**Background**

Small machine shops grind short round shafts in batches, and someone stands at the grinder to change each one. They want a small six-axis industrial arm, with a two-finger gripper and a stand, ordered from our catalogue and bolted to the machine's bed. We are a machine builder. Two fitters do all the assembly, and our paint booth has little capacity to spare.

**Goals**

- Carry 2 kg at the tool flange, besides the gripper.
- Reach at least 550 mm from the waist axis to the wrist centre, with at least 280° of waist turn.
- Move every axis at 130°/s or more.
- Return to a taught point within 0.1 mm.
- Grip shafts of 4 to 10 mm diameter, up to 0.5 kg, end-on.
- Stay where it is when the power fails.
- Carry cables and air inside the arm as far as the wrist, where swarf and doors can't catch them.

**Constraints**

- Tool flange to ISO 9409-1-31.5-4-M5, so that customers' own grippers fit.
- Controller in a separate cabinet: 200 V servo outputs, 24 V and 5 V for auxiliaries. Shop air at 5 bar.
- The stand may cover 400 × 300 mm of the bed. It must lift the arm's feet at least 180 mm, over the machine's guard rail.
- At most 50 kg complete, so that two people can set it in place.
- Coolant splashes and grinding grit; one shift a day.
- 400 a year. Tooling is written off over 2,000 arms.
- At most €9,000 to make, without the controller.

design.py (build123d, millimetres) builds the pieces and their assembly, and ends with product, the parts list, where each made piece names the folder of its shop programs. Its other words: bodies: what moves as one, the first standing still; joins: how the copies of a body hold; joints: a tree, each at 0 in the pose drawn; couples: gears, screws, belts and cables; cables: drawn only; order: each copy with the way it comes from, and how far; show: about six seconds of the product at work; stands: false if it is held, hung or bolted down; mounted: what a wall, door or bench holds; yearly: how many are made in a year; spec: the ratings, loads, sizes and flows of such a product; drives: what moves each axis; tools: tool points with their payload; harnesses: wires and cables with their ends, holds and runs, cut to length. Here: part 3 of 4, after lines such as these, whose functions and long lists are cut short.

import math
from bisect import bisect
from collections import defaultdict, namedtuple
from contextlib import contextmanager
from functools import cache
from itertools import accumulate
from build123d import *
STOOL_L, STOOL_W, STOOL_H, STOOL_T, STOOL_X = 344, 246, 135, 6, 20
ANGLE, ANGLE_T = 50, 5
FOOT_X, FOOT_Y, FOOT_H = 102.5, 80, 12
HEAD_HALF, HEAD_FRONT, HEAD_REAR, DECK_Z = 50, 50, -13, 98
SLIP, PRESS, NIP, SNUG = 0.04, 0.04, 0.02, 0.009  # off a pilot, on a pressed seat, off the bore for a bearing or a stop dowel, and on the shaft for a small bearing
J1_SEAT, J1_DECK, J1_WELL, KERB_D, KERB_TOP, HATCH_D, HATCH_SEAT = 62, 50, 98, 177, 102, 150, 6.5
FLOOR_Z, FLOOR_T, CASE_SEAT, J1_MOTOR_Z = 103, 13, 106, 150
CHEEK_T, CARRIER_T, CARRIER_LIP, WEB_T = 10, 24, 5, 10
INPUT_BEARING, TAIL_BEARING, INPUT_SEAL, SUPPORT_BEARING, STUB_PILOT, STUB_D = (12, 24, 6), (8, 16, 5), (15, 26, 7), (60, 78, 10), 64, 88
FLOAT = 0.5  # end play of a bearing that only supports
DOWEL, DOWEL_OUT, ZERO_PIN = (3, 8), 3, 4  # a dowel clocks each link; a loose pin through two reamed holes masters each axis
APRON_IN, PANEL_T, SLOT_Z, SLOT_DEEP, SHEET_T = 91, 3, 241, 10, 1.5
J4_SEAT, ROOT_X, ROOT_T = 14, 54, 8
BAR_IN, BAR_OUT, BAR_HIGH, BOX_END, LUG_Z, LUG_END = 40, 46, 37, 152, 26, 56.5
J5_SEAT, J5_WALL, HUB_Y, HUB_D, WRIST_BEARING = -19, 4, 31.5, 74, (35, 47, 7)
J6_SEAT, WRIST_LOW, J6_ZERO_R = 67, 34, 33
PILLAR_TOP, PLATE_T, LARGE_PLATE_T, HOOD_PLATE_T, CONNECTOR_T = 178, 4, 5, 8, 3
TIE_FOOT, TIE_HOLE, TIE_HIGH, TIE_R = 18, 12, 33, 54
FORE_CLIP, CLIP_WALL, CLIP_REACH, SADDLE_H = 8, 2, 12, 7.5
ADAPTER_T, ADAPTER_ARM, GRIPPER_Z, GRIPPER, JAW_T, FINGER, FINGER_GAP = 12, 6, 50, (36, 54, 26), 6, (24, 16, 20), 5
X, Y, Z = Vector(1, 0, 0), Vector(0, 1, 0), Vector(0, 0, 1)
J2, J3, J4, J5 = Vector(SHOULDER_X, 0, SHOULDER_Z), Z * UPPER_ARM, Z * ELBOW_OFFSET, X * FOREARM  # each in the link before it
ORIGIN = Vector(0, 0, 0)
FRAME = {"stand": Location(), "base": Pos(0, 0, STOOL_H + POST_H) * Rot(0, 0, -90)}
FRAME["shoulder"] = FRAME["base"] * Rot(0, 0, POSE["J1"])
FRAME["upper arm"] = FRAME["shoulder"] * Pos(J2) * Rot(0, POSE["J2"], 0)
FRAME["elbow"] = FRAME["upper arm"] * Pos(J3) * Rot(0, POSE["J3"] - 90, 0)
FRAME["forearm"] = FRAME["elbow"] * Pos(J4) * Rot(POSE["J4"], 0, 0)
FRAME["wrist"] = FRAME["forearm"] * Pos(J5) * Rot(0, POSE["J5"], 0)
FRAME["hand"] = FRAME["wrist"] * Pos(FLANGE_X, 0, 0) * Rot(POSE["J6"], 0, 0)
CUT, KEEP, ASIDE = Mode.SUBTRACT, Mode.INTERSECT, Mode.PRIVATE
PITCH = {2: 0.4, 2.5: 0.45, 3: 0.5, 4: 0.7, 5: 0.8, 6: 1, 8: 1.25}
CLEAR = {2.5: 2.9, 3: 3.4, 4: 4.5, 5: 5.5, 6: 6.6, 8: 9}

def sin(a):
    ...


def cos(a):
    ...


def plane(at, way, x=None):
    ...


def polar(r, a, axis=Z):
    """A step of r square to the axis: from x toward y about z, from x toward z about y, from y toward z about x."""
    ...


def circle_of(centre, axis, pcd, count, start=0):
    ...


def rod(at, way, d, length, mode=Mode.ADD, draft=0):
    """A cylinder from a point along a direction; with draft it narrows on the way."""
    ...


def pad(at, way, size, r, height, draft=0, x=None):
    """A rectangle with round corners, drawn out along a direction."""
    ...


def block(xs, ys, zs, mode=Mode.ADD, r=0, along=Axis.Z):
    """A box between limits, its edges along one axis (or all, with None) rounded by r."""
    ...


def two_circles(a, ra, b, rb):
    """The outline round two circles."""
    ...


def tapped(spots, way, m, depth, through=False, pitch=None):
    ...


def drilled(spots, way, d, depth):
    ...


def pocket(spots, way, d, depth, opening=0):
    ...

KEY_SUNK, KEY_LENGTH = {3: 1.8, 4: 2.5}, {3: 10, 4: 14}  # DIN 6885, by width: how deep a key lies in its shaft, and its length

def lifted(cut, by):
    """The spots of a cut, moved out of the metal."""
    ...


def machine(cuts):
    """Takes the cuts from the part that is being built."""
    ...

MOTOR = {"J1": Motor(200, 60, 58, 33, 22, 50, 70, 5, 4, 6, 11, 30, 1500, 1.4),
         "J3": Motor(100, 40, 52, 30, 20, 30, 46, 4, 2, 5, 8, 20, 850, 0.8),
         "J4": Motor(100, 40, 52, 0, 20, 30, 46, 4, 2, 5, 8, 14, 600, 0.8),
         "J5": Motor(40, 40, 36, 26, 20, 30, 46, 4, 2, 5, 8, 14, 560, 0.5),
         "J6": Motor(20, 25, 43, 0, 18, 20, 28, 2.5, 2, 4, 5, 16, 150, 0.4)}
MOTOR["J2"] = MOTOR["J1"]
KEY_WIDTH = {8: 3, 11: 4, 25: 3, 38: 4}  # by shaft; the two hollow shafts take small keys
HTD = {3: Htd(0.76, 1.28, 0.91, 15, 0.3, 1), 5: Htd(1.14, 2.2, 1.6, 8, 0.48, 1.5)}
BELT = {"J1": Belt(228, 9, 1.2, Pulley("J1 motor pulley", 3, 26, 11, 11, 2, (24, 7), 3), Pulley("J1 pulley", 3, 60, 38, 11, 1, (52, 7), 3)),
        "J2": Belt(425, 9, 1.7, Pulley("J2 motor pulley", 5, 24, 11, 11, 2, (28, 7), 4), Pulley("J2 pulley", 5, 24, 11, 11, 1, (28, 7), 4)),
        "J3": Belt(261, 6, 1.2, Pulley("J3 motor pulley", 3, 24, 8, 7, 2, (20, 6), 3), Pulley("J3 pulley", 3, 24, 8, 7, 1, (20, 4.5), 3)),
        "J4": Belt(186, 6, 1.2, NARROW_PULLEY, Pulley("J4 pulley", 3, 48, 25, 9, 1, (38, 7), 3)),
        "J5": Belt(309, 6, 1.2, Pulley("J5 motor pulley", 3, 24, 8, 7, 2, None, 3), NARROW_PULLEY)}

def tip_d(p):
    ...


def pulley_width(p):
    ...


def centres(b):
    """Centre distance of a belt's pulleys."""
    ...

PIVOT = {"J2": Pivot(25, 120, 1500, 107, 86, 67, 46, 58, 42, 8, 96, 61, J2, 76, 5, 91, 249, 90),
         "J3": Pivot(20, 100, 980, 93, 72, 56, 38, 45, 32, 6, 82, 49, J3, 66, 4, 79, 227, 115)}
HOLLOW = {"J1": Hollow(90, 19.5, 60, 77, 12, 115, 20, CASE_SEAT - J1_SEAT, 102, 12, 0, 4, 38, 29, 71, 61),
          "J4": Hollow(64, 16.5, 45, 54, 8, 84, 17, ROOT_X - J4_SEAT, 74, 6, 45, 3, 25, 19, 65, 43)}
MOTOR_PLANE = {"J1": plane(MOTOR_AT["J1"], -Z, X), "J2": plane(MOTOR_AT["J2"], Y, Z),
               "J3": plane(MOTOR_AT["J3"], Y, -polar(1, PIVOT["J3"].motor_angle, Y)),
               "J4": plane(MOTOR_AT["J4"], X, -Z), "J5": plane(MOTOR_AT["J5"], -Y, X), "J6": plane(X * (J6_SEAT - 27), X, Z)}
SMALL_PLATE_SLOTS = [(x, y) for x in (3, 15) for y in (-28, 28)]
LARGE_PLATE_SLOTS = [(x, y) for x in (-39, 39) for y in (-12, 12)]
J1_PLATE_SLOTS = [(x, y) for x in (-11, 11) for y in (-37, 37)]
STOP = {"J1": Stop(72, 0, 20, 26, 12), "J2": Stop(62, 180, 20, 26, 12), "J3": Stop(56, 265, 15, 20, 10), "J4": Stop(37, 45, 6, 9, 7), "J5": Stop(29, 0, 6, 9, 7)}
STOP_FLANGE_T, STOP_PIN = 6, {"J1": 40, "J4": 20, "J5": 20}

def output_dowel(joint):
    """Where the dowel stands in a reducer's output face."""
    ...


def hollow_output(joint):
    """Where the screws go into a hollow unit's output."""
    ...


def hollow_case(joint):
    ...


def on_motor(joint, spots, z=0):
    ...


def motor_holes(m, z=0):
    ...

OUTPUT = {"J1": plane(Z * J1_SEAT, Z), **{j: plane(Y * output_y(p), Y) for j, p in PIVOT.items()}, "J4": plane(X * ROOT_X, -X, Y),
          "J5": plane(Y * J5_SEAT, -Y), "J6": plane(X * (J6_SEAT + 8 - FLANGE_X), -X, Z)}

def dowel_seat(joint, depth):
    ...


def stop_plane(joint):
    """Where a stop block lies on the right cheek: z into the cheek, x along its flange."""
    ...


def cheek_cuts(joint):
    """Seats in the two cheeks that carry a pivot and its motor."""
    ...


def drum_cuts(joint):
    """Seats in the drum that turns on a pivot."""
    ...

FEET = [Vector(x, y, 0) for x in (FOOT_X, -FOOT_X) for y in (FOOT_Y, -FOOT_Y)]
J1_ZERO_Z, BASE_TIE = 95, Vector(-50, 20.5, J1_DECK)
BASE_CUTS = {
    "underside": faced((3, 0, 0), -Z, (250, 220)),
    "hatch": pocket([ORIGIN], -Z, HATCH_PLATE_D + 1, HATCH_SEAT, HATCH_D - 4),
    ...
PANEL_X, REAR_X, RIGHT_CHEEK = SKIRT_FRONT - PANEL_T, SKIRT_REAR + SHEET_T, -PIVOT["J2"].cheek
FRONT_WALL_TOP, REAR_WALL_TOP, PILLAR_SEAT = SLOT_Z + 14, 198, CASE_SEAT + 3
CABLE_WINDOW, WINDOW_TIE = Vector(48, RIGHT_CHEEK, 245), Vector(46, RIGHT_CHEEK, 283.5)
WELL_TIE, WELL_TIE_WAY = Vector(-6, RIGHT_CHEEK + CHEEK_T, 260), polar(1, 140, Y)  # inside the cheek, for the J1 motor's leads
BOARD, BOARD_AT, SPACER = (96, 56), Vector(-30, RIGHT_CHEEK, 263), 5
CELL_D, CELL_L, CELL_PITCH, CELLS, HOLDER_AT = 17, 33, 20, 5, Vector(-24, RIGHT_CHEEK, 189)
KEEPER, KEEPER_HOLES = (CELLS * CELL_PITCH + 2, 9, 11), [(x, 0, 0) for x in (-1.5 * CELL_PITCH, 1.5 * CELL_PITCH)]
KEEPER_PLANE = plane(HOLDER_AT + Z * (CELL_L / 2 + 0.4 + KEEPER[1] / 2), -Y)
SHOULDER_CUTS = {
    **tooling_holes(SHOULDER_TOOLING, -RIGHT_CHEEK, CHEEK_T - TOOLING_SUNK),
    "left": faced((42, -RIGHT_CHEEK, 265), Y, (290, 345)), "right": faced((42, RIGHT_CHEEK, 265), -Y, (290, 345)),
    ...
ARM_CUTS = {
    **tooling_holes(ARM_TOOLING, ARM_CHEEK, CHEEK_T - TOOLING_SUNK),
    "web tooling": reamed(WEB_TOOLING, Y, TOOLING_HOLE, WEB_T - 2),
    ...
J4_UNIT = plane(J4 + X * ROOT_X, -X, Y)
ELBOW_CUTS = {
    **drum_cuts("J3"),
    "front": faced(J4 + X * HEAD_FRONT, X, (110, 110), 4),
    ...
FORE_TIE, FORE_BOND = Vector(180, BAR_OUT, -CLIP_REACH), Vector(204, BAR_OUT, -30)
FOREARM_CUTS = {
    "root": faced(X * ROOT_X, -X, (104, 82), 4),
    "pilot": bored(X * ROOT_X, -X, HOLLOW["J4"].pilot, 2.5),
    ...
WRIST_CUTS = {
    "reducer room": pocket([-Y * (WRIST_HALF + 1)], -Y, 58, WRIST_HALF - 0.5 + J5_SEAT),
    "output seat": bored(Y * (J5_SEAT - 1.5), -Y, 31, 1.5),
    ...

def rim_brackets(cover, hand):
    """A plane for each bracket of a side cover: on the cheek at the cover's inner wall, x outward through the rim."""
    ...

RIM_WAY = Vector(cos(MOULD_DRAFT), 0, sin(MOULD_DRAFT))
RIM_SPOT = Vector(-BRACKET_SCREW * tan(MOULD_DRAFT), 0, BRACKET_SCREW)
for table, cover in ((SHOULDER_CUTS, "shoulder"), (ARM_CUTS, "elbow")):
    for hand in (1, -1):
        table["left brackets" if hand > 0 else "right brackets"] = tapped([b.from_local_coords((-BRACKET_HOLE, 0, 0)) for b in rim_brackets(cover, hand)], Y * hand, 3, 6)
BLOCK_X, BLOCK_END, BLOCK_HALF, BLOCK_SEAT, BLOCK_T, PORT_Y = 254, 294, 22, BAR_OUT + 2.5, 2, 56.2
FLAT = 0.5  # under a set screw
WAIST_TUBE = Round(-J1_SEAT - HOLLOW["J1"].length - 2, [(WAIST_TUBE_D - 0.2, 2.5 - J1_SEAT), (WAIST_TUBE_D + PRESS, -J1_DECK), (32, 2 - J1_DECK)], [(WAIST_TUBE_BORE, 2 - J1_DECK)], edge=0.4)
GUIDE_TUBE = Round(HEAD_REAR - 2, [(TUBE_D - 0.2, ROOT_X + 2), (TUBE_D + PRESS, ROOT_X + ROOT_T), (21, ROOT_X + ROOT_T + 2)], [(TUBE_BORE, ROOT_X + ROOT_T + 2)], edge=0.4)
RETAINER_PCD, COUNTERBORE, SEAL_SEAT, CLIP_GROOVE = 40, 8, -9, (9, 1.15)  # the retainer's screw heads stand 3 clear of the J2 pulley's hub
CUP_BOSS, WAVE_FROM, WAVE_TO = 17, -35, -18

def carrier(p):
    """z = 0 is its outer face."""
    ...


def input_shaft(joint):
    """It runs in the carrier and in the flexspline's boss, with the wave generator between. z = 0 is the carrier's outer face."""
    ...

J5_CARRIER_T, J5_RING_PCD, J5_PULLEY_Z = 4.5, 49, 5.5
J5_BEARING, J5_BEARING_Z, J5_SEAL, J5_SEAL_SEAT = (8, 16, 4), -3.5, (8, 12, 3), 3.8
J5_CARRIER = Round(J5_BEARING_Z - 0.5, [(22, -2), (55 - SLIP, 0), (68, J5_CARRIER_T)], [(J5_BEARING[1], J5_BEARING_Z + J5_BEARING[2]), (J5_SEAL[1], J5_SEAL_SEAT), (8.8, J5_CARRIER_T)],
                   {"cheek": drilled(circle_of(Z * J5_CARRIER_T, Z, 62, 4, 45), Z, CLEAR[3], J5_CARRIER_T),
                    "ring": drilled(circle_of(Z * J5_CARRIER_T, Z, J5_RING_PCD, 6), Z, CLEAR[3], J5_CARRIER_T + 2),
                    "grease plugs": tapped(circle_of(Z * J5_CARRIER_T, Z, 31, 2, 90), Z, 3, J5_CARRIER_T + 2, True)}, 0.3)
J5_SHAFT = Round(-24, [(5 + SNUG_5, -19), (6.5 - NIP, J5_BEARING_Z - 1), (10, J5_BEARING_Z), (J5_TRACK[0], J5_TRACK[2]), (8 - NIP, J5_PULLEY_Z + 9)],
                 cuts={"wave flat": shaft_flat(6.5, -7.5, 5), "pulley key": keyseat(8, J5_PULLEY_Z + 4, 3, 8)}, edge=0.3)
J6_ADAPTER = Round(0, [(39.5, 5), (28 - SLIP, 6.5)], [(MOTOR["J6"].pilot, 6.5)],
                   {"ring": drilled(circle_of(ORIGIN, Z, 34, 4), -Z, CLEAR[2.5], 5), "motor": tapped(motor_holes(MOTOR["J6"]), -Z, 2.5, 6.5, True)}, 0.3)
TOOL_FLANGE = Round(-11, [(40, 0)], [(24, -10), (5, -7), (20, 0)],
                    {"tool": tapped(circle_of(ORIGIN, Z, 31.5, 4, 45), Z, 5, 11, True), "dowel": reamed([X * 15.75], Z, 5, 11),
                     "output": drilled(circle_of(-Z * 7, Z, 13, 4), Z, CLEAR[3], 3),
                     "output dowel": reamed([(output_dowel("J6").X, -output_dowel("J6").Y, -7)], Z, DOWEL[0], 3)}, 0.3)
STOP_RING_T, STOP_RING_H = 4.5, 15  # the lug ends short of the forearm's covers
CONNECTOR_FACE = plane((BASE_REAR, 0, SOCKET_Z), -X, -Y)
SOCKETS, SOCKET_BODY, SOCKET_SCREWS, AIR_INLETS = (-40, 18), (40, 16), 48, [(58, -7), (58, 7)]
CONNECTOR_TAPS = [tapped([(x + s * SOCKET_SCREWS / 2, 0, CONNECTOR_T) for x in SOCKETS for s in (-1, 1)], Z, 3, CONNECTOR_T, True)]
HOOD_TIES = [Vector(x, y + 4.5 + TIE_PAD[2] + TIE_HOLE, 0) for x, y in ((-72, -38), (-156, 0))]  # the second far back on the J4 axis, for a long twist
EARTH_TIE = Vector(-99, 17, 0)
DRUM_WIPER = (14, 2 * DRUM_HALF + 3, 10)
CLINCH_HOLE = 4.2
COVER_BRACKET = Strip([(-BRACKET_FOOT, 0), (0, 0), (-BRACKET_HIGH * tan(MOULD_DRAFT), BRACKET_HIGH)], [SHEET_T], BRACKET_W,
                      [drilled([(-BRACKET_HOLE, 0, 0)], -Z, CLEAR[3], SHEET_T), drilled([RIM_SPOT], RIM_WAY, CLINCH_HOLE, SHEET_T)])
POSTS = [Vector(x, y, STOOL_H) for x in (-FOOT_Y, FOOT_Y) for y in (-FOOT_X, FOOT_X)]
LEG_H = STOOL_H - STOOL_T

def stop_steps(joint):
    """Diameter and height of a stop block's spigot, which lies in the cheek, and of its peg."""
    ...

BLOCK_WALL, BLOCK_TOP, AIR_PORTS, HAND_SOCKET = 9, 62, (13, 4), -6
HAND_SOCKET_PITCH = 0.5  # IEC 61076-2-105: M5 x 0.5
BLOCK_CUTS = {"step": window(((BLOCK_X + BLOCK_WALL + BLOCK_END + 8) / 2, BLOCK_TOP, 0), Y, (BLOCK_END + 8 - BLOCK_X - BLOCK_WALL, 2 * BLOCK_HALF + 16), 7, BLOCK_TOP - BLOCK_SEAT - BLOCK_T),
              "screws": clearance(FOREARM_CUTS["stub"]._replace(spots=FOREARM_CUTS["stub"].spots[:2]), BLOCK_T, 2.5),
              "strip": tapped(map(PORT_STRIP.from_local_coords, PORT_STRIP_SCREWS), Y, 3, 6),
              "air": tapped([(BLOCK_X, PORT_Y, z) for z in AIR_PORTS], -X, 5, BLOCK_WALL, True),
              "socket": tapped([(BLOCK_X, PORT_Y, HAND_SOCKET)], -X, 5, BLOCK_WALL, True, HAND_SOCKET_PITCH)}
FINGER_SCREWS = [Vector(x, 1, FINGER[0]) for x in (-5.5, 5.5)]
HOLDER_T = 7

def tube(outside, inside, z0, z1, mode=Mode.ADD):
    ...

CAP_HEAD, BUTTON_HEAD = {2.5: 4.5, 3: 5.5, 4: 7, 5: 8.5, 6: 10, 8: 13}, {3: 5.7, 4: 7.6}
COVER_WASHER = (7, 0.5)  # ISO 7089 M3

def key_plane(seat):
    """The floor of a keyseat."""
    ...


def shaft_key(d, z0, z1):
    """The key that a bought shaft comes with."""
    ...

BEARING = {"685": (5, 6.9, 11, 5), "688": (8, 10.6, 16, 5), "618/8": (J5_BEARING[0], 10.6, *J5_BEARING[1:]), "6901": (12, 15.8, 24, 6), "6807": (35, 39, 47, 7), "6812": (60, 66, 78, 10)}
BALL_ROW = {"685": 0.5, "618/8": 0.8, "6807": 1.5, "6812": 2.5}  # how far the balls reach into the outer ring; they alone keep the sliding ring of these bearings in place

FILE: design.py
def inner_ring(name):
    """Balls and rubber seals are drawn as part of the two rings"""
    bore, land, _, width = BEARING[name]
    with BuildPart() as part:
        tube(land, bore, 0, width)
        if name in BALL_ROW:
            tube(land + 2 * BALL_ROW[name], bore, 0.3 * width, 0.7 * width)
    return part.part


def outer_ring(name):
    _, land, outside, width = BEARING[name]
    with BuildPart() as part:
        tube(outside, land + 0.4, 0, width)
        if name in BALL_ROW:
            tube(land + 2 * BALL_ROW[name] + 0.4, 0, 0.3 * width - SLIP, 0.7 * width + SLIP, CUT)
    return part.part


@cache
def e_clip():
    with BuildPart() as part:
        tube(18.5, 9, 0, 1.1)
        block((0, 10), (-3.8, 3.8), (0, 2), CUT)
    return part.part


def power_plug(m):
    """A latched 600 V plug for U, V, W, PE and the brake, and the size of its socket."""
    return ("Micro-Fit 2x3", (10.3, 7.3)) if m.brake else ("Micro-Fit 2x2", (7.3, 7.3))


def motor_sockets(m):
    """Mouth and size of the power and the encoder socket in a motor's rear cap."""
    back, apart, aside = -m.stator - m.brake - m.encoder, min(m.frame / 5, 10), max(m.frame - 40, 0)
    return (Vector(aside, apart, back), power_plug(m)[1]), (Vector(aside, -apart, back), (12.2, 4.9))


@cache
def motor_part(m, which):
    """A servo motor from its flange (z = 0) back: stator, brake and encoder round one rotor."""
    ends = list(accumulate((0, -m.stator, -m.brake, -m.encoder)))
    magnet, disc_d = 0.4 * m.frame, 0.65 * m.frame
    with BuildPart() as part:
        if which == "rotor":
            tube(m.shaft, 0, ends[2] - 6, m.reach)
            tube(magnet, 0, ends[1] + 7, -m.flange - 3)
            if m.brake:
                tube(disc_d, 0, ends[1] - 5, ends[1] - 2)
            tube(disc_d, 0, ends[2] - 5, ends[2] - 4)
            if m.shaft in KEY_WIDTH:
                shaft_key(m.shaft, 5.5, m.reach - 0.5)
            else:
                block((m.shaft / 2 - FLAT, m.shaft), (-m.shaft, m.shaft), (4, m.reach), CUT)
        else:
            k = ("stator", "brake", "encoder").index(which)
            half = m.frame / 2 - 0.3 * k
            block((-half, half), (-half, half), ends[k:k + 2], r=m.frame / 10)
            for p in motor_holes(m, -m.flange):
                add(pad(p + Vector(p.X, p.Y).normalized() * 7, -Z, (CAP_HEAD[m.screw] + 11,) * 2, CAP_HEAD[m.screw] / 2 + 0.5, 130), mode=CUT)
            if which == "stator":
                tube(m.pilot - SLIP, 0, 0, 2.5)
                tube(magnet + 1, 0, ends[1], -m.flange, CUT)
                machine([drilled(motor_holes(m), Z, CLEAR[m.screw], m.flange)])
            else:
                tube(disc_d + 1, 0, ends[k] - 7, ends[k], CUT)
            if which == "encoder":
                add([pad(at, Z, size, 0, 6.5) for at, size in motor_sockets(m)], mode=CUT)
            else:
                tube(m.shaft + 0.1, 0, ends[2], 3, CUT)
    return part.part


def key_top(bore):
    return bore / 2 + KEY_WIDTH[bore] - KEY_SUNK[KEY_WIDTH[bore]]


def keyway(bore, z0, z1):
    block((0, key_top(bore) + 0.2), (-KEY_WIDTH[bore] / 2, KEY_WIDTH[bore] / 2), (z0, z1), CUT)


def wave_generator_cut(hub, bore, z, m):
    return tapped([(hub / 2, 0, z)], X, m, (hub - bore) / 2 + 0.6, True)


# diameter, cam from and to, hub diameter, hub to, bore, and where there is no keyway: set screw at, its size; z = 0 is the reducer's output face
WAVE = {**{j: (p.wave, p.length + CARRIER_T + WAVE_FROM, p.length - 2, 24, p.length + CARRIER_T + WAVE_TO, 11, None, None) for j, p in PIVOT.items()},
        "J5": (34, 13, 18, 14, 22.5, 6.5, 20, 3), "J6": (26, 19, 24, 12, 30, 5, 27, 3)}


@cache
def wave_generator(joint):
    d, z0, z1, hub, top, bore, screw_z, m = WAVE[joint]
    with BuildPart() as part:
        tube(d - 0.4, bore, z0, z1)
        tube(0.9 * d, 0.72 * d, z1 - 1, z1, CUT)  # its thin ball bearing
        tube(hub, bore, z1, top)
        if m:
            machine([wave_generator_cut(hub, bore, screw_z, m)])
        else:
            keyway(bore, z0, top)
    return part.part

def unit_taps(joint):
    """Tapped holes of a reducer: in its ring and in its output."""
    if joint in PIVOT:
        p = PIVOT[joint]
        return (tapped([q + Z * p.length for q in carrier(p).cuts["ring"].spots], Z, 5, 10, True), tapped(circle_of(ORIGIN, Z, p.out_pcd, 8), -Z, p.out_m, 12, True))
    if joint in HOLLOW:
        return None, tapped(hollow_output(joint), -Z, HOLLOW[joint].m, 10)
    return {"J5": (tapped(circle_of(Z * 25, Z, J5_RING_PCD, 6), Z, 3, 8), tapped(circle_of(ORIGIN, Z, 24, 6), -Z, 3, 7)),
            "J6": (tapped(circle_of(Z * 30, Z, 34, 4), Z, 2.5, 7), tapped(circle_of(ORIGIN, Z, 13, 4), -Z, 3, 6))}[joint]


@cache
def reducer_ring(joint):
    """The circular spline, with the case and the output bearing's outer race where the unit has them. In a hollow unit the case carries the flexspline."""
    wave = WAVE[joint][0] if joint in WAVE else 0
    with BuildPart() as part:
        if joint in PIVOT:
            p = PIVOT[joint]
            tube(p.body, p.output + 0.1, 3, 15)
            tube(p.body, wave + 6, 15, p.length - 10)
            tube(p.rim, wave + 1.4, p.length - 10, p.length)
            tube(p.pilot - SLIP, wave + 1.4, p.length, p.length + 3)
        elif joint in HOLLOW:
            h = HOLLOW[joint]
            tube(h.case - SLIP, h.output - 8, h.case_from, h.case_to)
            tube(h.output - 8, h.shaft + 0.1, h.case_to - 6, h.case_to)
            tube(h.pilot, h.shaft + 0.1, h.case_to, h.case_to + 6)
            machine([drilled(hollow_case(joint), Z, CLEAR[h.m], h.case_to - h.case_from)])
        elif joint == "J5":
            tube(55 - SLIP, 31.1, 2.5, 10)
            tube(55 - SLIP, wave + 1.4, 10, 25)
        else:
            tube(40 - SLIP, 24.1, 3, 12)
            tube(40 - SLIP, 28, 12, 30)
            tube(54, 39, 3, 8)
            machine([drilled(circle_of(Z * 8, Z, 47, 4, 45), Z, CLEAR[3], 5)])
        if joint not in HOLLOW:
            machine(unit_taps(joint)[:1])
    return part.part


@cache
def reducer_cup(joint):
    """The flexspline with the output flange. A hollow unit's output is its circular spline, hence 51:1."""
    with BuildPart() as part:
        if joint in HOLLOW:
            h = HOLLOW[joint]
            tube(h.output, h.shaft + 0.1, 0, h.output_to)
            tube(h.pilot - SLIP, h.shaft + 0.1, -2, 0)
            tube(h.output - 8.1, h.wave, h.output_to, h.case_to - 7)
        else:
            wave, _, mouth = WAVE[joint][:3]
            flange, top = (PIVOT[joint].output, CUP_BOSS) if joint in PIVOT else (31, 11.5) if joint == "J5" else (24, 13.5)
            tube(flange - SLIP, 0, 0, top)
            tube(wave + 1, 0, top - 1, top)
            tube(wave + 1, wave, top, mouth)
        if joint in PIVOT:
            tube(TAIL_BEARING[1], 0, CUP_BOSS - TAIL_BEARING[2] - FLOAT, CUP_BOSS, CUT)
        if joint == "J5":
            tube(BEARING["685"][2], 0, 2.8, 12, CUT)
            tube(9, 0, 2, 3, CUT)
        machine([unit_taps(joint)[1], pocket([output_dowel(joint)], -Z, DOWEL[0], DOWEL[1] - DOWEL_OUT)])
    return part.part


@cache
def hollow_wave_generator(joint):
    h = HOLLOW[joint]
    with BuildPart() as part:
        tube(h.shaft, h.bore, 1, h.length)
        tube(h.wave - 0.4, h.bore, h.case_to - 16, h.case_to - 8)
        shaft_key(h.shaft, h.case_to + 8, h.length - 1)
    return part.part


def pulley_screw(p):
    """The set screw over the key: in the hub, or without one at the root of a groove."""
    r, z = (p.hub[0] / 2, -p.hub[1] / 2) if p.hub else (tip_d(p) / 2, HTD[p.pitch].rim + p.width / 2)
    return tapped([(r, 0, z)], X, p.screw, r - key_top(p.bore), True)


@cache
def timing_pulley(p):
    """z = 0 is the back of its first flange."""
    h, tip = HTD[p.pitch], tip_d(p) / 2
    gap = two_circles((0, 0), h.root, (h.deep * 0.6, 0), h.root + h.deep * 0.6 * sin(h.flare))
    with BuildPart() as part:
        with BuildSketch(Plane.XY.offset(h.rim)) as teeth:
            Circle(tip)
            with PolarLocations(tip - h.deep + h.root, p.teeth):
                add(gap, mode=CUT)
            fillet([v for v in teeth.vertices() if math.hypot(v.X, v.Y) > tip - 0.001], h.tip)
        extrude(amount=p.width)
        for z in (0, h.rim + p.width)[:p.flanges]:
            tube(round(2 * tip + 4 * h.rim), 0, z, z + h.rim)
        if p.hub:
            tube(p.hub[0], 0, -p.hub[1], 0)
        tube(p.bore, 0, -20, 20, CUT)
        keyway(p.bore, -20, 20)
        machine([pulley_screw(p)])
    return part.part


@cache
def timing_belt(joint):
    """From the motor's pulley along x; teeth are drawn on the free spans"""
    b, span = BELT[joint], centres(BELT[joint])
    r0, r1 = tip_d(b.driver) / 2 + 0.02, tip_d(b.driven) / 2 + 0.02
    lean, tooth = math.degrees(math.asin((r1 - r0) / span)), HTD[b.driver.pitch].root - 0.1
    clear = [math.sqrt(2 * r * HTD[b.driver.pitch].deep) + tooth + 1 for r in (r0, r1)]
    with BuildPart() as part:
        with BuildSketch():
            add(two_circles((0, 0), r0 + b.back, (span, 0), r1 + b.back))
            add(two_circles((0, 0), r0, (span, 0), r1), mode=CUT)
            spots = [polar(r0 - 0.2, 90 + lean) + polar(clear[0] + k * b.driver.pitch, lean) for k in range(int((span * cos(lean) - sum(clear)) / b.driver.pitch) + 1)]
            with Locations(*[(p.X, s * p.Y) for p in spots for s in (1, -1)]):
                Circle(tooth)
        extrude(amount=b.width)
    return part.part


@cache
def lip_seal(shaft, seat, width):
    walls = min(3, (seat - shaft) / 3)
    with BuildPart() as part:
        tube(seat + 0.2, shaft + 0.6, 0, width)
        tube(shaft + 1, shaft - 0.4, width - 2, width - 1)
        tube(seat - walls, shaft + walls, 2, width, CUT)
    return part.part


@cache
def tie_mount():
    with BuildPart() as part:
        block((-5, 5), (-8, 8), (0, SADDLE_H), r=2)
        block((-2, 2), (-8, 8), (4.4, 6), CUT)  # the strap passes over the screw's head
        machine([drilled([Z * 2], Z, CLEAR[4], 2), pocket([Z * SADDLE_H], Z, 8, SADDLE_H - 2)])
    return part.part


CLINCH_THREAD = tapped([Z * 1.6], Z, 3, 3, True)


@cache
def clinch_nut():
    with BuildPart() as part:
        tube(6.3, 3, 0, 1.6)
        tube(CLINCH_HOLE + 2 * PRESS, 3, -1.4, 0)
    return part.part


@cache
def edge_bush(outside, bore):
    with BuildPart() as part:
        tube(outside - 0.4, bore - 1.4, 0, 2)
        tube(bore - 0.1, bore - 1.4, -5, 0)
        fillet(part.faces().sort_by(Axis.Z)[-1].inner_wires()[0].edges(), 1.5)
    return part.part


@cache
def cable_clip(bore):
    centre = (CLIP_REACH, -4, bore / 2 + CLIP_WALL)
    with BuildPart() as part:
        block((-5, CLIP_REACH), (-4, 4), (0, 2), r=1)
        rod(centre, Y, bore + 1.5 * CLIP_WALL, 8)
        rod(centre, Y, bore, 8, CUT)
        machine([drilled([Z * 2], Z, CLEAR[4], 2)])
    return part.part


@cache
def panel_socket():
    with BuildPart() as part:
        add([pad(ORIGIN, Z, (SOCKET_SCREWS + 8, 24), 3, 2), pad(-Z * 10, Z, SOCKET_BODY, 2, 22)])
        add(pad(Z * 4, Z, (SOCKET_BODY[0] - 3, SOCKET_BODY[1] - 3), 1, 9), mode=CUT)
        machine([drilled([(s * SOCKET_SCREWS / 2, 0, 2) for s in (-1, 1)], Z, CLEAR[3], 2)])
    return part.part


FITTING_L, INLET_STUD, INLET_BARB, HOSE_D = 11, 9, 6, 3  # inside the arm the hoses are 3 x 2.1, to bear the twist


@cache
def air_fitting(stud=3.5, barb=0):
    """A push-in fitting on an M5 stud; a bulkhead one ends in a barb."""
    with BuildPart() as part:
        with BuildSketch():
            RegularPolygon(3.5, 6, major_radius=False)
        extrude(amount=3)
        tube(7, 0, 3, FITTING_L)
        tube(5, 0, -stud, 0)
        if barb:
            tube(2.8, 0, -stud - barb, -stud)
        tube(2, 0, -stud - barb, FITTING_L, CUT)
    return part.part


@cache
def nut(m, flats, high):
    with BuildPart() as part:
        with BuildSketch():
            RegularPolygon(flats / 2, 6, major_radius=False)
            Circle(m / 2, mode=CUT)
        extrude(amount=high)
    return part.part


@cache
def sensor_socket():
    with BuildPart() as part:
        tube(7.8, 0, 0, 16)
        tube(10.5, 0, 0, 8)
        tube(10, 0, 16, 24)
        tube(5, 0, -BLOCK_WALL, 0)
    return part.part


JAW_Y, JAW_STROKE = (FINGER_GAP + FINGER[1]) / 2, (-2, 3)
GRIPPER_TAPS = [tapped([(0, y, 0) for y in (-14, 14)], -Z, 4, 8), tapped([(5, -GRIPPER[1] / 2, z) for z in (10, 22)], -Y, 5, 4.5)]
JAW_TAPS = tapped([(p.X, p.Y, JAW_T) for p in FINGER_SCREWS], Z, 3, 6)


@cache
def gripper_body():
    length, wide, deep = GRIPPER
    with BuildPart() as part:
        add(pad(ORIGIN, Z, (deep, wide), 1.5, length))
        block((-5, 5), (-wide, wide), (length - 4, length), CUT)
        block((-9, 9), (-wide, wide), (length - 8, length - 4), CUT)
        block((-8, -4), (-wide / 2, 4 - wide / 2), (0, length - 10), CUT)  # slot for a reed switch
        machine([*GRIPPER_TAPS, pocket([(deep / 2, y, 14) for y in (-14, 14)], X, 6, 3)])
    return part.part


@cache
def gripper_jaw():
    with BuildPart() as part:
        for half, zs in ((9.5, (0.05, JAW_T)), (4.95, (-4.1, 0.1)), (8.95, (-7.95, -4.05))):
            block((-half, half), (-FINGER[1] / 2, FINGER[1] / 2), zs)
        machine([JAW_TAPS._replace(through=True, depth=JAW_T)])
    return part.part


# ================================================================ where every copy goes, in the order of assembly
places, members, pieces, joins, couples, drives, spindles = defaultdict(list), defaultdict(list), {}, [], [], [], []
# Screws and set screws that hold metal go in with medium thread-locking adhesive, which is not listed as a join
# That adhesive cracks ABS, so the cover screws go in dry: a nylon patch locks them, and 0.25 N m over its drag puts 14 MPa under their washers
benches = [[]]  # the order, and the groups that are being built aside
CREAM, GREY = "#e4e1c6", "#7d8283"


def point(link, p):
    return [round(v, 3) for v in (FRAME[link] * Pos(Vector(p))).position]


def heading(link, way):
    return [round(v, 5) for v in (FRAME[link] * Pos(Vector(way).normalized())).position - FRAME[link].position]


def moves(link, *steps):
    return [[round(v * step.length, 3) for v in heading(link, step)] for step in steps]


def place(piece, link, at=Plane.XY, body=None):
    places[piece].append(FRAME[link] * Location(at))
    name = f"{piece}-{len(places[piece])}"
    members[body or ("base" if link == "stand" else link)].append(name)
    return name


def put(copies, link=None, way=None, travel=150, **how):
    benches[-1].append({"put": list(copies), **({"from": heading(link, way), "travel": travel} if way is not None else {}), **how})
    return copies


def fit(piece, link, at=Plane.XY, way=None, travel=150, body=None, **how):
    return put([place(piece, link, at, body)], link, way, travel, **how)[0]


@contextmanager
def group(name, link, way=None, travel=200, **how):
    benches.append([])
    yield
    steps = benches.pop()
    benches[-1].append({"group": name, "steps": steps})
    put(["@" + name], link, way, travel, **how)


def buy(piece, name, grams=None, finish="steel", taps=(), stud=None, thread=(5, PITCH[5]), **more):
    threads = [{"male": False, "d": c.d, "pitch": c.pitch, "from": list(p), "to": list(p - c.way * c.depth)} for c in taps if c for p in c.spots]
    if stud:
        threads.append({"male": True, "d": thread[0], "pitch": thread[1], "from": [0, 0, 0], "to": [0, 0, -stud]})
    pieces[piece] = {"bought": name, "finish": finish, **({"grams": grams} if grams else {}), **({"threads": threads} if threads else {}), **more}
    return piece


def screws(kind, length, link, cut, grip=0, on=Plane.XY, body=None, m=None, path=None):
    """A screw at each spot of a cut, its head grip above the spot; on: where the piece with that cut lies."""
    m, way = m or cut.d, on.from_local_coords(cut.way) - on.origin
    piece = f"{kind} screw M{m}x{length}"
    if kind == "Cover":
        buy(piece, f"button head screw M{m}x{length} with captive washer and locking patch", finish="blackened steel", stud=length - COVER_WASHER[1], thread=(m, PITCH[m]), material="steel")
    else:
        buy(piece, f"ISO{dict(Cap=4762, Button=7380, Set=4026)[kind]} M{m}x{length}", finish="blackened steel")
    copies = [place(piece, link, plane(on.from_local_coords(p), way), body) for p in lifted(cut, grip)]
    return put(copies, path=moves(link, *path)) if path else put(copies, link, way, length + 40)


def some(cut, which):
    return cut._replace(spots=cut.spots[which])


def set_screw(cut, r, length, link, on, body):
    """Its tip bears on a flat or a key, r from the axis."""
    screws("Set", length, link, cut, r + length - cut.spots[0].X, on, body)


def fit_bearing(size, link, at, inner_body, outer_body, way, grams=None, kind="sealed"):
    name = f"BEARING {size}" if not grams else "{} ball bearing {} {} x {} x {}".format(kind, size, BEARING[size][0], *BEARING[size][2:])
    return put([place(buy(f"Bearing {size.split('/')[0]} {ring} ring", name, grams and grams / 2), link, at, body) for ring, body in (("inner", inner_body), ("outer", outer_body))], link, way)


def spindle(name, link, at, way):
    spindles.append({"name": name, "type": "hinge", "on": link, "moves": name, "at": point(link, at), "axis": heading(link, way)})


# rated and peak torque in N m, degrees a second, ratio of the reducer
DRIVE = {"J1": (28, 85, 150, 51), "J2": (55, 160, 150, 120), "J3": (23, 68, 180, 100), "J4": (8, 24, 180, 51), "J5": (5.4, 19, 180, 100), "J6": (2.2, 6.6, 250, 50)}
# what it is; grams of ring, cup and wave generator
REDUCER = {"J1": ("hollow sealed unit with crossed roller bearing and keyed shaft, size 25, 50:1", (1150, 680, 270)),
           "J2": ("unit with crossed roller bearing, output seal and flange O-ring, size 25, 120:1", (1020, 300, 180)),
           "J3": ("unit with crossed roller bearing, output seal and flange O-ring, size 20, 100:1", (680, 180, 120)),
           "J4": ("hollow sealed unit with crossed roller bearing and keyed shaft, size 17, 50:1", (560, 330, 110)),
           "J5": ("flat unit with crossed roller bearing, output seal and flange O-ring, size 14, 100:1", (260, 55, 35)),
           "J6": ("unit with four-point bearing, output seal and flange O-ring, size 11, 50:1", (125, 38, 17))}


def reducer_part(joint, which):
    (name, grams), taps = REDUCER[joint], []
    if which == "wave generator" and joint in ("J5", "J6"):
        taps = [wave_generator_cut(WAVE[joint][3], *WAVE[joint][5:])]
    elif which != "wave generator":
        taps = [unit_taps(joint)[which != "reducer ring"]]
    return buy(f"{joint} {which}", f"strain wave reducer, {name}", grams[{"reducer ring": 0, "wave generator": 2}.get(which, 1)], taps=taps)


def fit_diamond_pin(piece, size, link, at, into):
    """at: the end of its shank, with x on the line to the pilot."""
    buy(piece, "hardened diamond locating pin {} x {}, press-fit shank".format(*size), material="steel")
    joins.append([fit(piece, link, at, at.z_dir, 30), into, "press"])


def fit_dowel(link, hole, into, axis=ORIGIN):
    """Pressed into the made piece, so that no force goes through a reducer's bearing; its head slides into the reducer or the carrier."""
    radial = hole.way.cross(hole.spots[0] - axis).cross(hole.way)
    fit_diamond_pin("Clocking dowel", DOWEL, link, plane(lifted(hole, DOWEL_OUT - DOWEL[1])[0], hole.way, radial), into)


def fit_unit(joint, link, at, output_link, way=None):
    """A reducer. Gives the output."""
    copies = [place(reducer_part(joint, "reducer ring"), link, at), place(reducer_part(joint, "reducer output" if joint in HOLLOW else "flexspline"), output_link, OUTPUT[joint])]
    if joint in HOLLOW:
        copies.append(place(reducer_part(joint, "wave generator"), link, at, f"{joint} input"))
    put(copies, link, way)
    return copies[1]


def fit_motor(joint, link, plate, plate_at, taps):
    """A motor on its plate, on the bench. Gives the rotor."""
    m, at, rotor = MOTOR[joint], MOTOR_PLANE[joint], f"{joint} rotor"
    name = f"AC servo motor 200 V {m.watts} W 3000 rpm {m.amps} A, {m.frame} mm frame, with shaft seal, absolute encoder" + " and spring brake" * bool(m.brake)
    shares = {"stator": m.stator, "rotor": 7, "brake": m.brake, "encoder": 10}
    fit(plate, link, plate_at)
    copies = put([place(buy(f"{joint} motor {which}", name, round(m.grams * share / sum(shares.values())),
                            {"rotor": "steel", "brake": "dark grey paint", "stator": "black paint", "encoder": "#7a1f1a plastic"}[which]), link, at, rotor if which == "rotor" else None)
                  for which, share in shares.items() if share], link, -at.z_dir)
    screws("Cap", taps, link, tapped(motor_holes(m), -Z, m.screw, 0), m.flange, at)
    spindle(rotor, link, at.origin, at.z_dir)
    rated, peak, speed, _ = DRIVE[joint]
    drives.append({"joint": joint, "by": copies[:2], "rated": rated, "peak": peak, "speed": speed, "brake": bool(m.brake)})
    return rotor


def fit_wave_generator(joint, link, unit, body):
    copy = fit(reducer_part(joint, "wave generator"), link, unit, -unit.z_dir, body=body)
    hub, _, bore, z, m = WAVE[joint][3:]
    if m:
        set_screw(wave_generator_cut(hub, bore, z, m), bore / 2 - FLAT, 4, link, unit, body)
    return copy


def fit_key(seat, link, on, body):
    length, width = seat.size
    piece = buy(f"Key {width}x{length}", f"parallel key DIN 6885 A {width} x {width} x {length}", material="steel")
    fit(piece, link, Plane(Location(on) * Location(key_plane(seat))), body=body, path=moves(link, on.x_dir * 4, on.z_dir * math.copysign(60, seat.spots[0].Z)))


def fit_pulley(p, link, at, body):
    name = f"timing pulley HTD {p.teeth}-{p.pitch}M, {p.width} wide, {('one flange', 'two flanges')[p.flanges - 1]}{', hub' * bool(p.hub)}, bore {p.bore} H7 with keyway"
    copy = fit(buy(p.name, name, finish="aluminium", taps=[pulley_screw(p)], material="aluminium"), link, at, at.z_dir, body=body)
    set_screw(pulley_screw(p), key_top(p.bore), 6 if p.screw == 4 else 4, link, at, body)
    return copy


# plate, its slots, and its screws: head, thread, length, and where the head lies along the motor's shaft
MOUNT = {"J1": ("J1 motor plate", J1_PLATE_SLOTS, "Cap", 5, 14, 0), "J2": ("Large motor plate", LARGE_PLATE_SLOTS, "Cap", 5, 14, LARGE_PLATE_T),
         "J3": ("Small motor plate", SMALL_PLATE_SLOTS, "Button", 4, 12, PLATE_T), "J4": ("Small motor plate", SMALL_PLATE_SLOTS, "Button", 4, 12, 0),
         "J5": ("Small motor plate", SMALL_PLATE_SLOTS, "Button", 4, 10, PLATE_T)}


def fit_belt_drive(joint, link, driven, driven_axis, out, way=None, **how):
    """Motor, plate and pulley as one group, and the belt; out: from the motor's flange to its pulley."""
    b, at, (plate, slots, head, m, length, grip) = BELT[joint], MOTOR_PLANE[joint], MOUNT[joint]
    span = (driven_axis - at.origin) - at.z_dir * (driven_axis - at.origin).dot(at.z_dir)
    belt = place(buy(f"{joint} belt", f"timing belt HTD {b.length}-{b.driver.pitch}M-{b.width}", round(b.length * b.width / 300), "black rubber", material="rubber"),
                 link, plane(at.origin + at.z_dir * (out + HTD[b.driver.pitch].rim + (b.driver.width - b.width) / 2), at.z_dir, span))
    if joint == "J4":
        put([belt], in_place="threaded")
    with group(f"{joint} motor", link, way, **how):
        rotor = fit_motor(joint, link, plate, at, 12 if m == 5 else 10)
        driver = fit_pulley(b.driver, link, at.offset(out), rotor)
        if joint == "J1":
            put([belt], in_place="threaded")  # hung between this pulley's flanges, it sinks with the motor on to the open side of the other
    screws(head, length, link, tapped(slots, Z if grip else -Z, m, 0), grip, at, path=[Z * 350] if joint == "J1" else None)
    if joint not in ("J1", "J4"):
        put([belt], in_place="threaded")  # hooked on the motor's pulley, slid on to the open side of the other
    couples.append({"follows": rotor, "drive": f"{joint} input", "between": [driver, driven], "belt": belt})


def gear(joint, shaft, sign, wave, output):
    couples.append({"follows": shaft, "drive": joint, "ratio": sign * DRIVE[joint][3], "between": [wave, output], "unit": True})


def fit_buffer(joint, link, at, on):
    piece = {"J1": "Large", "J2": "Large", "J3": "Elbow"}.get(joint, "Small") + " buffer"
    joins.append([fit(piece, link, at, at.z_dir, 40), on, "glue"])


def fit_stop_pin(joint, link, hole, into):
    s, length = STOP[joint], STOP_PIN[joint]
    piece = "Waist stop pin" if joint == "J1" else buy(f"Stop pin {s.peg}x{length}", f"hardened dowel pin ISO 8734 {s.peg} m6 x {length}", material="steel")
    pin = fit(piece, link, plane(lifted(hole, s.length)[0], -hole.way), hole.way, 60)
    joins.append([pin, into, "press"])
    fit_buffer(joint, link, plane(hole.spots[0], hole.way), pin)


def fit_pivot(joint, parent, link, frame, piece, way):
    """The shoulder or the elbow: the link goes between the cheeks, the drive comes from the left and the stub from the right."""
    p, shaft, cheeks, drum = PIVOT[joint], f"{joint} input", cheek_cuts(joint), drum_cuts(joint)
    top, right = plane(p.centre + Y * (p.cheek + CARRIER_LIP), Y), plane(p.centre - Y * p.cheek, -Y)
    keyed, blank, cuts = plane(top.origin, Y, polar(1, 22.5, Y)), input_shaft(joint), carrier(p).cuts
    clip = buy("E clip", "DIN6799 9", finish="blackened steel")
    with group(piece.lower(), parent, way, 350):
        casting_copy = fit(piece, link)
        fit_dowel(link, drum["output dowel"], casting_copy)
        tie = fit_tie_mount(link, drum["tie"], polar(1, p.tie_angle, Y))
        joins.append([fit_bearing("6812", link, plane(drum["bearing seat"].spots[0], Y), parent, link, -Y, 105)[1], casting_copy, "press"])
    fit_dowel(parent, cheeks["carrier dowel"], frame, p.centre)
    with group(f"{joint} reducer", parent, Y):
        shaft_copy = fit(f"{joint} input shaft", parent, keyed, body=shaft)
        joins.append([fit_bearing("6901", parent, top.offset(-INPUT_BEARING[2]), shaft, parent, Y)[0], shaft_copy, "press"])
        fit(clip, parent, top.offset(0.02), -X, 40, shaft)
        fit(f"{joint} carrier", parent, top, -Y)
        fit("Bearing retainer", parent, top, Y)
        screws("Button", 6, parent, cuts["retainer"], SHEET_T, top)
        screws("Button", 6, parent, cuts["grease plugs"], on=top)  # one to fill, one to drain
        seal = buy("Lip seal", "rotary shaft seal {} x {} x {} NBR".format(*INPUT_SEAL), 5, "black rubber", material="rubber NBR")
        joins.append([fit(seal, parent, plane(top.offset(SEAL_SEAT).origin, -Y), -Y), f"{joint} carrier-1", "press"])
        fit_key(blank.cuts["wave key"], parent, keyed, shaft)
        wave = fit_wave_generator(joint, parent, keyed.offset(-CARRIER_T - p.length), shaft)
        fit(clip, parent, top.offset(blank.clips[1][1] + 0.03), -X, 80, shaft)
        joins.append([fit_bearing("688", parent, top.offset(blank.start), shaft, link, -Y)[0], shaft_copy, "press"])
        output = fit_unit(joint, parent, top.offset(-CARRIER_T - p.length), link, -Y)
        screws("Cap", 25, parent, cuts["ring"], -COUNTERBORE, top, m=5)
    screws("Cap", 12, parent, cheeks["carrier"], CARRIER_LIP)
    screws("Cap", 20, link, drum["output"]._replace(way=-Y), WEB_T, m=p.out_m)
    fit("Hollow stub", parent, right, -Y)
    screws("Cap", 12, parent, cheeks["stub"], 5)
    gear(joint, shaft, -1, wave, output)
    fit_key(blank.cuts["pulley key"], parent, keyed, shaft)
    driven = fit_pulley(BELT[joint].driven, parent, keyed.offset(p.pulley_y - p.cheek - CARRIER_LIP), shaft)
    fit_belt_drive(joint, parent, driven, p.centre, p.pulley_y - p.cheek, Y)
    with group(f"{joint} stop", parent, -Y):
        fit_buffer(joint, parent, stop_plane(joint).offset(stop_steps(joint)[0][1]), fit(f"{joint} stop block", parent, stop_plane(joint)))
    screws("Cap", 16, parent, cheeks["stop"], STOP_FLANGE_T)
    return tie


def fit_tie_mount(link, cut, along, length=8, path=None):
    path = path or [cut.way * 150]
    copy = fit(buy("Tie mount", "cable tie saddle for M4, nylon", 1, "white plastic", material="PA6"), link, plane(cut.spots[0], cut.way, along), path=moves(link, *path))
    screws("Button", length, link, cut, 2, path=path)
    return copy


def fit_padded_bracket(name, link, at, way):
    with group(f"{name} bracket", link, way, 250):
        bracket = fit("Tie bracket", link, at)
        TIES[name] = fit("Tie pad", link, plane(at.origin, at.x_dir, at.z_dir), at.x_dir, 30)
        joins.append([TIES[name], bracket, "glue"])


def fit_tie_bracket(name, link, hole, toward, up=Z):
    fit_padded_bracket(name, link, plane(hole + toward * TIE_HOLE, up, toward), up)
    screws("Button", 8, link, tapped([hole], up, 4, 0), SHEET_T, path=[up * 250])


def fit_tube(piece, bush, r, link, at, into, travel=320):
    buy(bush, f"cable grommet for a {r.inner[0][0]} mm bore, nylon", 0.5, "black plastic", material="PA6")
    with group(piece.lower(), link, at.z_dir, travel):
        copy = fit(piece, link, at)
        for z, way in ((r.start, -at.z_dir), (r.outer[-1][1], at.z_dir)):
            joins.append([fit(bush, link, plane(at.offset(z).origin, way), way, 30), copy, "glue"])
    joins.append([copy, into, "press"])


def fit_brackets(cover, link, cuts):
    nut = buy("Clinch nut", "self-clinching nut M3 with knurled shank, for a 4.2 hole", 0.3, "zinc steel", [CLINCH_THREAD])
    for hand, key in ((1, "left brackets"), (-1, "right brackets")):
        for k, b in enumerate(rim_brackets(cover, hand), 1):
            inward = b.origin - b.from_local_coords(RIM_WAY)
            with group(f"{cover} {key} {k}", link, Y * hand):
                bracket = fit("Cover bracket", link, b)
                joins.append([fit(nut, link, plane(b.from_local_coords(RIM_SPOT) + inward * SHEET_T, inward), inward, 30), bracket, "press"])
        screws("Button", 6, link, cuts[key], SHEET_T)


def fit_side_covers(cover, link, wall):
    for hand, word in ((1, "Left"), (-1, "Right")):
        fit(f"{word} {cover} cover", link, way=Y * hand)
        for k, b in enumerate(rim_brackets(cover, hand)):
            screws("Cover", 8, link, COVER_BRACKET.cuts[1], wall + 0.16 * (cover == "elbow" or k == 3), b, m=3)  # a flat bracket stands off a round rim


# ---------------------------------------------------------------- base and waist
TIES = {}
fit("Base", "base")
fit_dowel("base", BASE_CUTS["output dowel"], "Base-1")
J1_PULLEY_AT = OUTPUT["J1"].offset(HOLLOW["J1"].length - pulley_width(BELT["J1"].driver))
with group("shoulder frame", "base", Z):
    fit("Shoulder frame", "shoulder")
    for pillar in put([place("Motor pillar", "shoulder", plane(p, Z)) for p in on_motor("J1", J1_PLATE_SLOTS, J1_MOTOR_Z)], "shoulder", -Z):
        joins.append([pillar, "Shoulder frame-1", "press"])
    fit_stop_pin("J1", "shoulder", SHOULDER_CUTS["stop pin"], "Shoulder frame-1")
    TIES["well"] = fit_tie_mount("shoulder", tapped([WELL_TIE], Y, 4, 0), WELL_TIE_WAY, path=[Y * 30, -X * 150])
    with group("J1 reducer", "shoulder", -Z):
        gear("J1", "J1 input", -1, "J1 wave generator-1", fit_unit("J1", "shoulder", OUTPUT["J1"], "base"))
        J1_PULLEY = fit_pulley(BELT["J1"].driven, "shoulder", J1_PULLEY_AT, "J1 input")
    screws("Cap", 35, "shoulder", SHOULDER_CUTS["case"], HOLLOW["J1"].case_to - HOLLOW["J1"].case_from)
screws("Cap", 20, "base", BASE_CUTS["output"]._replace(way=-Z), J1_SEAT - J1_DECK, m=4, path=[-Z * 120])
fit_tube("Waist tube", "Waist bush", WAIST_TUBE, "base", plane(ORIGIN, -Z), "Base-1", 350)
# With rear panel and right cover off, the J1 belt is tensioned from above. To renew it, the waist harness is unplugged, and the motor lifts it off over that loose end
fit_belt_drive("J1", "shoulder", J1_PULLEY, ORIGIN, J1_MOTOR_Z - J1_SEAT - HOLLOW["J1"].length, path=moves("shoulder", Z * 85, -X * 200))
fit_tie_bracket("waist", "base", BASE_TIE, -Y, -Z)
fit_padded_bracket("window", "shoulder", plane(WINDOW_TIE - Vector(0, SHEET_T, TIE_HOLE), Y, -Z), -Y)
screws("Button", 8, "shoulder", SHOULDER_CUTS["window tie"], SHEET_T)

# ---------------------------------------------------------------- shoulder and elbow
joins.append([fit("Drum wiper", "shoulder", plane((PANEL_X - SLOT_DEEP - DRUM_WIPER[2] + 1, 0, FRONT_WALL_TOP), X, -Z), Z, 250), "Shoulder frame-1", "glue"])
TIES["drum"] = fit_pivot("J2", "shoulder", "upper arm", "Shoulder frame-1", "Upper arm", Z)
TIES["elbow"] = fit_pivot("J3", "upper arm", "elbow", "Upper arm-1", "Elbow block", Z + X * 0.5)
TIES["shoulder"] = fit_tie_mount("shoulder", SHOULDER_CUTS["tie"], Z)
TIES["cheek"] = fit_tie_mount("upper arm", ARM_CUTS["cheek tie"], polar(1, 45, Y))
fit_brackets("shoulder", "shoulder", SHOULDER_CUTS)
fit_brackets("elbow", "upper arm", ARM_CUTS)

# ---------------------------------------------------------------- forearm roll
J4_CASE_T = HOLLOW["J4"].case_to - HOLLOW["J4"].case_from
with group("J4 reducer", "elbow", X):
    gear("J4", "J4 input", 1, "J4 wave generator-1", fit_unit("J4", "elbow", J4_UNIT, "forearm"))
    J4_PULLEY = fit_pulley(BELT["J4"].driven, "elbow", J4_UNIT.offset(HOLLOW["J4"].length - pulley_width(BELT["J4"].driven)), "J4 input")
fit("J4 stop ring", "elbow", plane(J4 + X * (J4_SEAT + J4_CASE_T), X, Y), X)
screws("Cap", 35, "elbow", ELBOW_CUTS["reducer"], J4_CASE_T + STOP_RING_T)
fit_belt_drive("J4", "elbow", J4_PULLEY, J4, PLATE_T + 2, -X)
with group("forearm frame", "forearm", X):
    fit("Forearm frame", "forearm")
    fit_dowel("forearm", FOREARM_CUTS["output dowel"], "Forearm frame-1")
    fit_tube("Guide tube", "Edge bush", GUIDE_TUBE, "forearm", plane(ORIGIN, X), "Forearm frame-1")
    fit_stop_pin("J4", "forearm", FOREARM_CUTS["stop pin"], "Forearm frame-1")
screws("Cap", 16, "forearm", FOREARM_CUTS["output"]._replace(way=X), ROOT_T, m=3)
TIES["forearm"] = fit(buy("Cable clip", f"P-clip {FORE_CLIP} mm for M4, nylon", 1, "white plastic", material="PA6"), "forearm", plane(FORE_TIE, Y, Z), Y)
screws("Button", 8, "forearm", FOREARM_CUTS["tie"], 2)
with group("hood plate", "elbow", -X):
    fit("Hood plate", "elbow", plane(Z * DECK_Z, Z))
    for name, p in zip(("hood", "roll"), HOOD_TIES):
        fit_tie_bracket(name, "elbow", p + Z * (DECK_Z + HOOD_PLATE_T), -Y)
    TIES["earth"] = fit_tie_mount("elbow", tapped([EARTH_TIE + Z * (DECK_Z + HOOD_PLATE_T)], Z, 4, 0), X)
screws("Button", 16, "elbow", ELBOW_CUTS["hood plate"], HOOD_PLATE_T)

# ---------------------------------------------------------------- wrist
with group("wrist housing", "forearm", path=moves("forearm", -Y * 3, X * 200)):
    fit("Wrist housing", "wrist")
    fit_dowel("wrist", WRIST_CUTS["output dowel"], "Wrist housing-1")
    fit_stop_pin("J5", "wrist", WRIST_CUTS["stop pin"], "Wrist housing-1")
    joins.append([fit_bearing("6807", "wrist", plane(Y * HUB_Y, -Y), "forearm", "wrist", Y, 30)[1], "Wrist housing-1", "press"])
    TIES["wrist"] = fit_tie_mount("wrist", tapped(lifted(WRIST_CUTS["tie"], -WRIST_CUTS["tie"].depth), Y, 4, 0), X, path=[Y * 15, -Z * 80])
J5_UNIT, J5_RIGHT, J5_LEFT = plane(J5 + Y * J5_SEAT, -Y), plane(J5 - Y * BAR_OUT, -Y), plane(J5 + Y * BAR_OUT, Y)

with group("J5 reducer", "forearm", -Y):
    fit("J5 input shaft", "forearm", J5_RIGHT, body="J5 input")
    joins.append([fit_bearing("618/8", "forearm", J5_RIGHT.offset(J5_BEARING_Z), "J5 input", "forearm", -Y, 3, "open")[0], "J5 input shaft-1", "press"])
    fit_wave_generator("J5", "forearm", J5_UNIT, "J5 input")
    joins.append([fit_bearing("685", "forearm", J5_UNIT.offset(3), "J5 input", "wrist", Y, 2)[0], "J5 input shaft-1", "press"])
    with group("J5 carrier", "forearm", -Y):  # both outer rings slide into their seats; a thin sleeve leads the lip over the keyseat
        fit("J5 carrier", "forearm", J5_RIGHT)
        buy("J5 lip seal", "rotary shaft seal {} x {} x {} NBR".format(*J5_SEAL), 0.5, "black rubber", material="rubber NBR")
        joins.append([fit("J5 lip seal", "forearm", plane(J5_RIGHT.offset(J5_SEAL_SEAT).origin, Y), Y), "J5 carrier-1", "press"])
    fit_unit("J5", "forearm", J5_UNIT, "wrist", Y)
    screws("Button", 12, "forearm", J5_CARRIER.cuts["ring"], on=J5_RIGHT, m=3)
    screws("Set", 4, "forearm", J5_CARRIER.cuts["grease plugs"], on=J5_RIGHT)  # flush, in thread sealant: one to fill, one to drain
gear("J5", "J5 input", 1, "J5 wave generator-1", "J5 flexspline-1")
screws("Button", 10, "forearm", FOREARM_CUTS["carrier"], J5_CARRIER_T)
screws("Button", 10, "wrist", WRIST_CUTS["output"]._replace(way=Y), J5_WALL, m=3)
fit("Wrist stub", "forearm", J5_LEFT, Y)
screws("Button", 8, "forearm", some(FOREARM_CUTS["stub"], slice(2, 4)), 2.5)
fit("Hand block", "forearm", way=Y)
screws("Button", 10, "forearm", BLOCK_CUTS["screws"], m=3)
buy("Air fitting", "push-in fitting M5 for 4 mm hose", 3, "black plastic", stud=3.5, material="brass")
buy("Inner air fitting", f"push-in fitting M5 for {HOSE_D} mm hose", 3, "black plastic", stud=3.5, material="brass")
for piece, x, way in (("Inner air fitting", BLOCK_X, -X), ("Air fitting", BLOCK_X + BLOCK_WALL, X)):
    put([place(piece, "forearm", plane((x, PORT_Y, z), way, Z)) for z in AIR_PORTS], "forearm", way, 40)
buy("Hand socket", "round sensor connector M5 x 0.5, 4 poles, 24 V 1 A, socket with its cap", 6, "black plastic", stud=BLOCK_WALL, thread=(5, HAND_SOCKET_PITCH))
fit("Hand socket", "forearm", plane((BLOCK_X + BLOCK_WALL, PORT_Y, HAND_SOCKET), X), X)
fit_key(J5_SHAFT.cuts["pulley key"], "forearm", J5_RIGHT, "J5 input")
fit_belt_drive("J5", "forearm", fit_pulley(BELT["J5"].driven, "forearm", J5_RIGHT.offset(J5_PULLEY_Z), "J5 input"), J5, J5_PULLEY_Z, -Y)
for joint, link, at, way in (("J1", "shoulder", Z * J1_SEAT, Z), ("J2", "shoulder", J2, Y), ("J3", "upper arm", J3, Y), ("J4", "elbow", J4, X), ("J5", "forearm", J5, -Y)):
    spindle(f"{joint} input", link, at, way)

J6_UNIT, TOOL = plane(X * (J6_SEAT + 8), -X, Z), plane(ORIGIN, X, Z)
J6_REAR = plane(MOTOR_PLANE["J6"].origin, X, Z)
with group("J6 drive", "wrist", X):
    fit_wave_generator("J6", "wrist", J6_UNIT, fit_motor("J6", "wrist", "J6 motor adapter", J6_REAR, 8))
    fit_unit("J6", "wrist", J6_UNIT, "hand", X)
    screws("Cap", 10, "wrist", J6_ADAPTER.cuts["ring"], on=J6_REAR, m=2.5)
gear("J6", "J6 rotor", -1, "J6 wave generator-1", "J6 flexspline-1")
screws("Cap", 10, "wrist", WRIST_CUTS["reducer"], 5)
with group("tool flange", "hand", X):
    fit("Tool flange", "hand", TOOL)
    fit_dowel("hand", dowel_seat("J6", TOOL_FLANGE.cuts["output dowel"].depth), "Tool flange-1")
screws("Cap", 8, "hand", TOOL_FLANGE.cuts["output"], on=TOOL, m=3)

# ---------------------------------------------------------------- electrics
BOARD_PLANE, HOLDER_PLANE = plane(BOARD_AT - Y * SPACER, -Y), plane(HOLDER_AT, -Y)
put([place(buy("Board spacer", "spacer 6 x 3.2 x 5, nylon", 0.2, "white plastic", material="PA6"), "shoulder", plane(p, -Y)) for p in SHOULDER_CUTS["board"].spots], "shoulder", -Y)
fit("Encoder board", "shoulder", BOARD_PLANE, -Y)
screws("Button", 12, "shoulder", SHOULDER_CUTS["board"], SPACER + 1.6)
fit("Battery holder", "shoulder", HOLDER_PLANE, -Y)
screws("Button", 8, "shoulder", SHOULDER_CUTS["holder"], 3)
CELL_FEET = [HOLDER_PLANE.from_local_coords(((k - CELLS // 2) * CELL_PITCH, -CELL_L / 2, HOLDER_T + CELL_D / 2)) for k in range(CELLS)]
put([place(buy("Backup cell", "lithium cell ER17330 3.6 V with lead and plug", 14, "#5b3f8c plastic"), "shoulder", plane(p, Z)) for p in CELL_FEET], path=moves("shoulder", Z * 27.5, -Y * 80))
fit("Cell keeper", "shoulder", KEEPER_PLANE, -Y)
screws("Button", 16, "shoulder", SHOULDER_CUTS["keeper"], KEEPER[2])
# Earth screws, each on a bare machined face: its link, its hole, and the way that the wire leaves
BONDS = {"base earth": ("base", BASE_CUTS["bond"], -X), "waist earth": ("shoulder", some(SHOULDER_CUTS["bond"], slice(1)), -Z),
         "shoulder earth": ("shoulder", some(SHOULDER_CUTS["bond"], slice(1, 2)), Z), "arm earth": ("upper arm", ARM_CUTS["bond"], X - Z),
         "elbow earth": ("elbow", some(ELBOW_CUTS["bond"], slice(1)), Z), "hood earth": ("elbow", some(ELBOW_CUTS["bond"], slice(1, 2)), Z),
         "forearm earth": ("forearm", FOREARM_CUTS["bond"], Z), "wrist earth": ("wrist", WRIST_CUTS["bond"], Y)}
# The forearm's is shorter: it ends inside the cheek, behind which the lower cover lies
BOND_SCREWS = {name: screws("Button", 6 if link == "forearm" else 8, link, cut, 0.8, path=[-Z * 25, X * 200] if link == "wrist" else [cut.way * 100])[0]
               for name, (link, cut, _) in BONDS.items()}
WIRED_AFTER = BOND_SCREWS["wrist earth"]
with group("connector plate", "base", -X):  # part of the waist harness, which is soldered to it on the bench
    fit("Connector plate", "base", CONNECTOR_FACE)
    OUTSIDE = CONNECTOR_FACE.offset(CONNECTOR_T)
    put([place(buy(piece, name, 35, "zinc steel"), "base", plane(OUTSIDE.from_local_coords((x, 0)), -X, -Y)) for x, piece, name in
         zip(SOCKETS, ("Power socket", "Signal socket"), ("rectangular panel connector, 36 pins with leading earth, 400 V 5 A", "rectangular panel connector, 24 sockets, 60 V 2 A"))], "base", -X)
    screws("Button", 6, "base", CONNECTOR_TAPS[0], 2, CONNECTOR_FACE)
    buy("Air inlet", f"push-in bulkhead fitting M5 for 4 mm hose, with barb for {HOSE_D} mm hose", 4, "chrome", stud=INLET_STUD, material="brass")
    put([place("Air inlet", "base", plane(OUTSIDE.from_local_coords(p), -X)) for p in AIR_INLETS], "base", -X)
    put([place(buy("Inlet nut", "ISO4032 M5", finish="zinc steel"), "base", plane(CONNECTOR_FACE.from_local_coords(p), X)) for p in AIR_INLETS], "base", X)
screws("Button", 8, "base", BASE_CUTS["connector plate"], CONNECTOR_T)
screws("Button", 6, "base", BASE_CUTS["earth"])  # for the outside earth strap
fit("Bottom plate", "base", plane(Z * (HATCH_SEAT - PLATE_T), Z), -Z)
screws("Button", 10, "base", BASE_CUTS["bottom plate"], PLATE_T)

# ---------------------------------------------------------------- stand
with group("stand", "stand", -Z):
    fit("Stool top", "stand", plane(Z * LEG_H, Z))
    corners = [(-1, -1, X), (1, -1, Y), (1, 1, -X), (-1, 1, -Y)]
    legs = put([place("Stool leg", "stand", plane((STOOL_X + a * (STOOL_L / 2 - 1), b * (STOOL_W / 2 - 1), 0), Z, x)) for a, b, x in corners], "stand", -Z)
    for k, (a, b, x) in enumerate(corners):
        out = x.cross(Z)
        at = Vector(STOOL_X + out.X * (STOOL_L - ANGLE_T - 2) / 2, out.Y * (STOOL_W - ANGLE_T - 2) / 2, LEG_H - ANGLE / 2)
        rail = fit("Short rail" if k % 2 else "Long rail", "stand", plane(at, Z, x), -Z)
        joins += [[legs[k], "Stool top-1", "weld"], *([rail, other, "weld"] for other in ("Stool top-1", legs[k], legs[(k + 1) % 4]))]  # MAG
        joins.append([fit("Stool foot", "stand", Plane(places["Stool leg"][k]), -Z), legs[k], "weld"])
    put([place("Post", "stand", plane(p, Z)) for p in POSTS], "stand", Z)
    screws("Cap", 20, "stand", tapped(POSTS, -Z, 8, 0), STOOL_T)
for feet, way in ((FEET[:2], [Z * 30, X * 150]), (FEET[2:], None)):
    screws("Cap", 25, "base", tapped(feet, Z, 8, 0), FOOT_H - 1, path=way)

# ---------------------------------------------------------------- covers
fit("Front panel", "shoulder", way=X)
for key in ("panel low", "panel high"):
    screws("Cover", 8, "shoulder", SHOULDER_CUTS[key], PANEL_T)
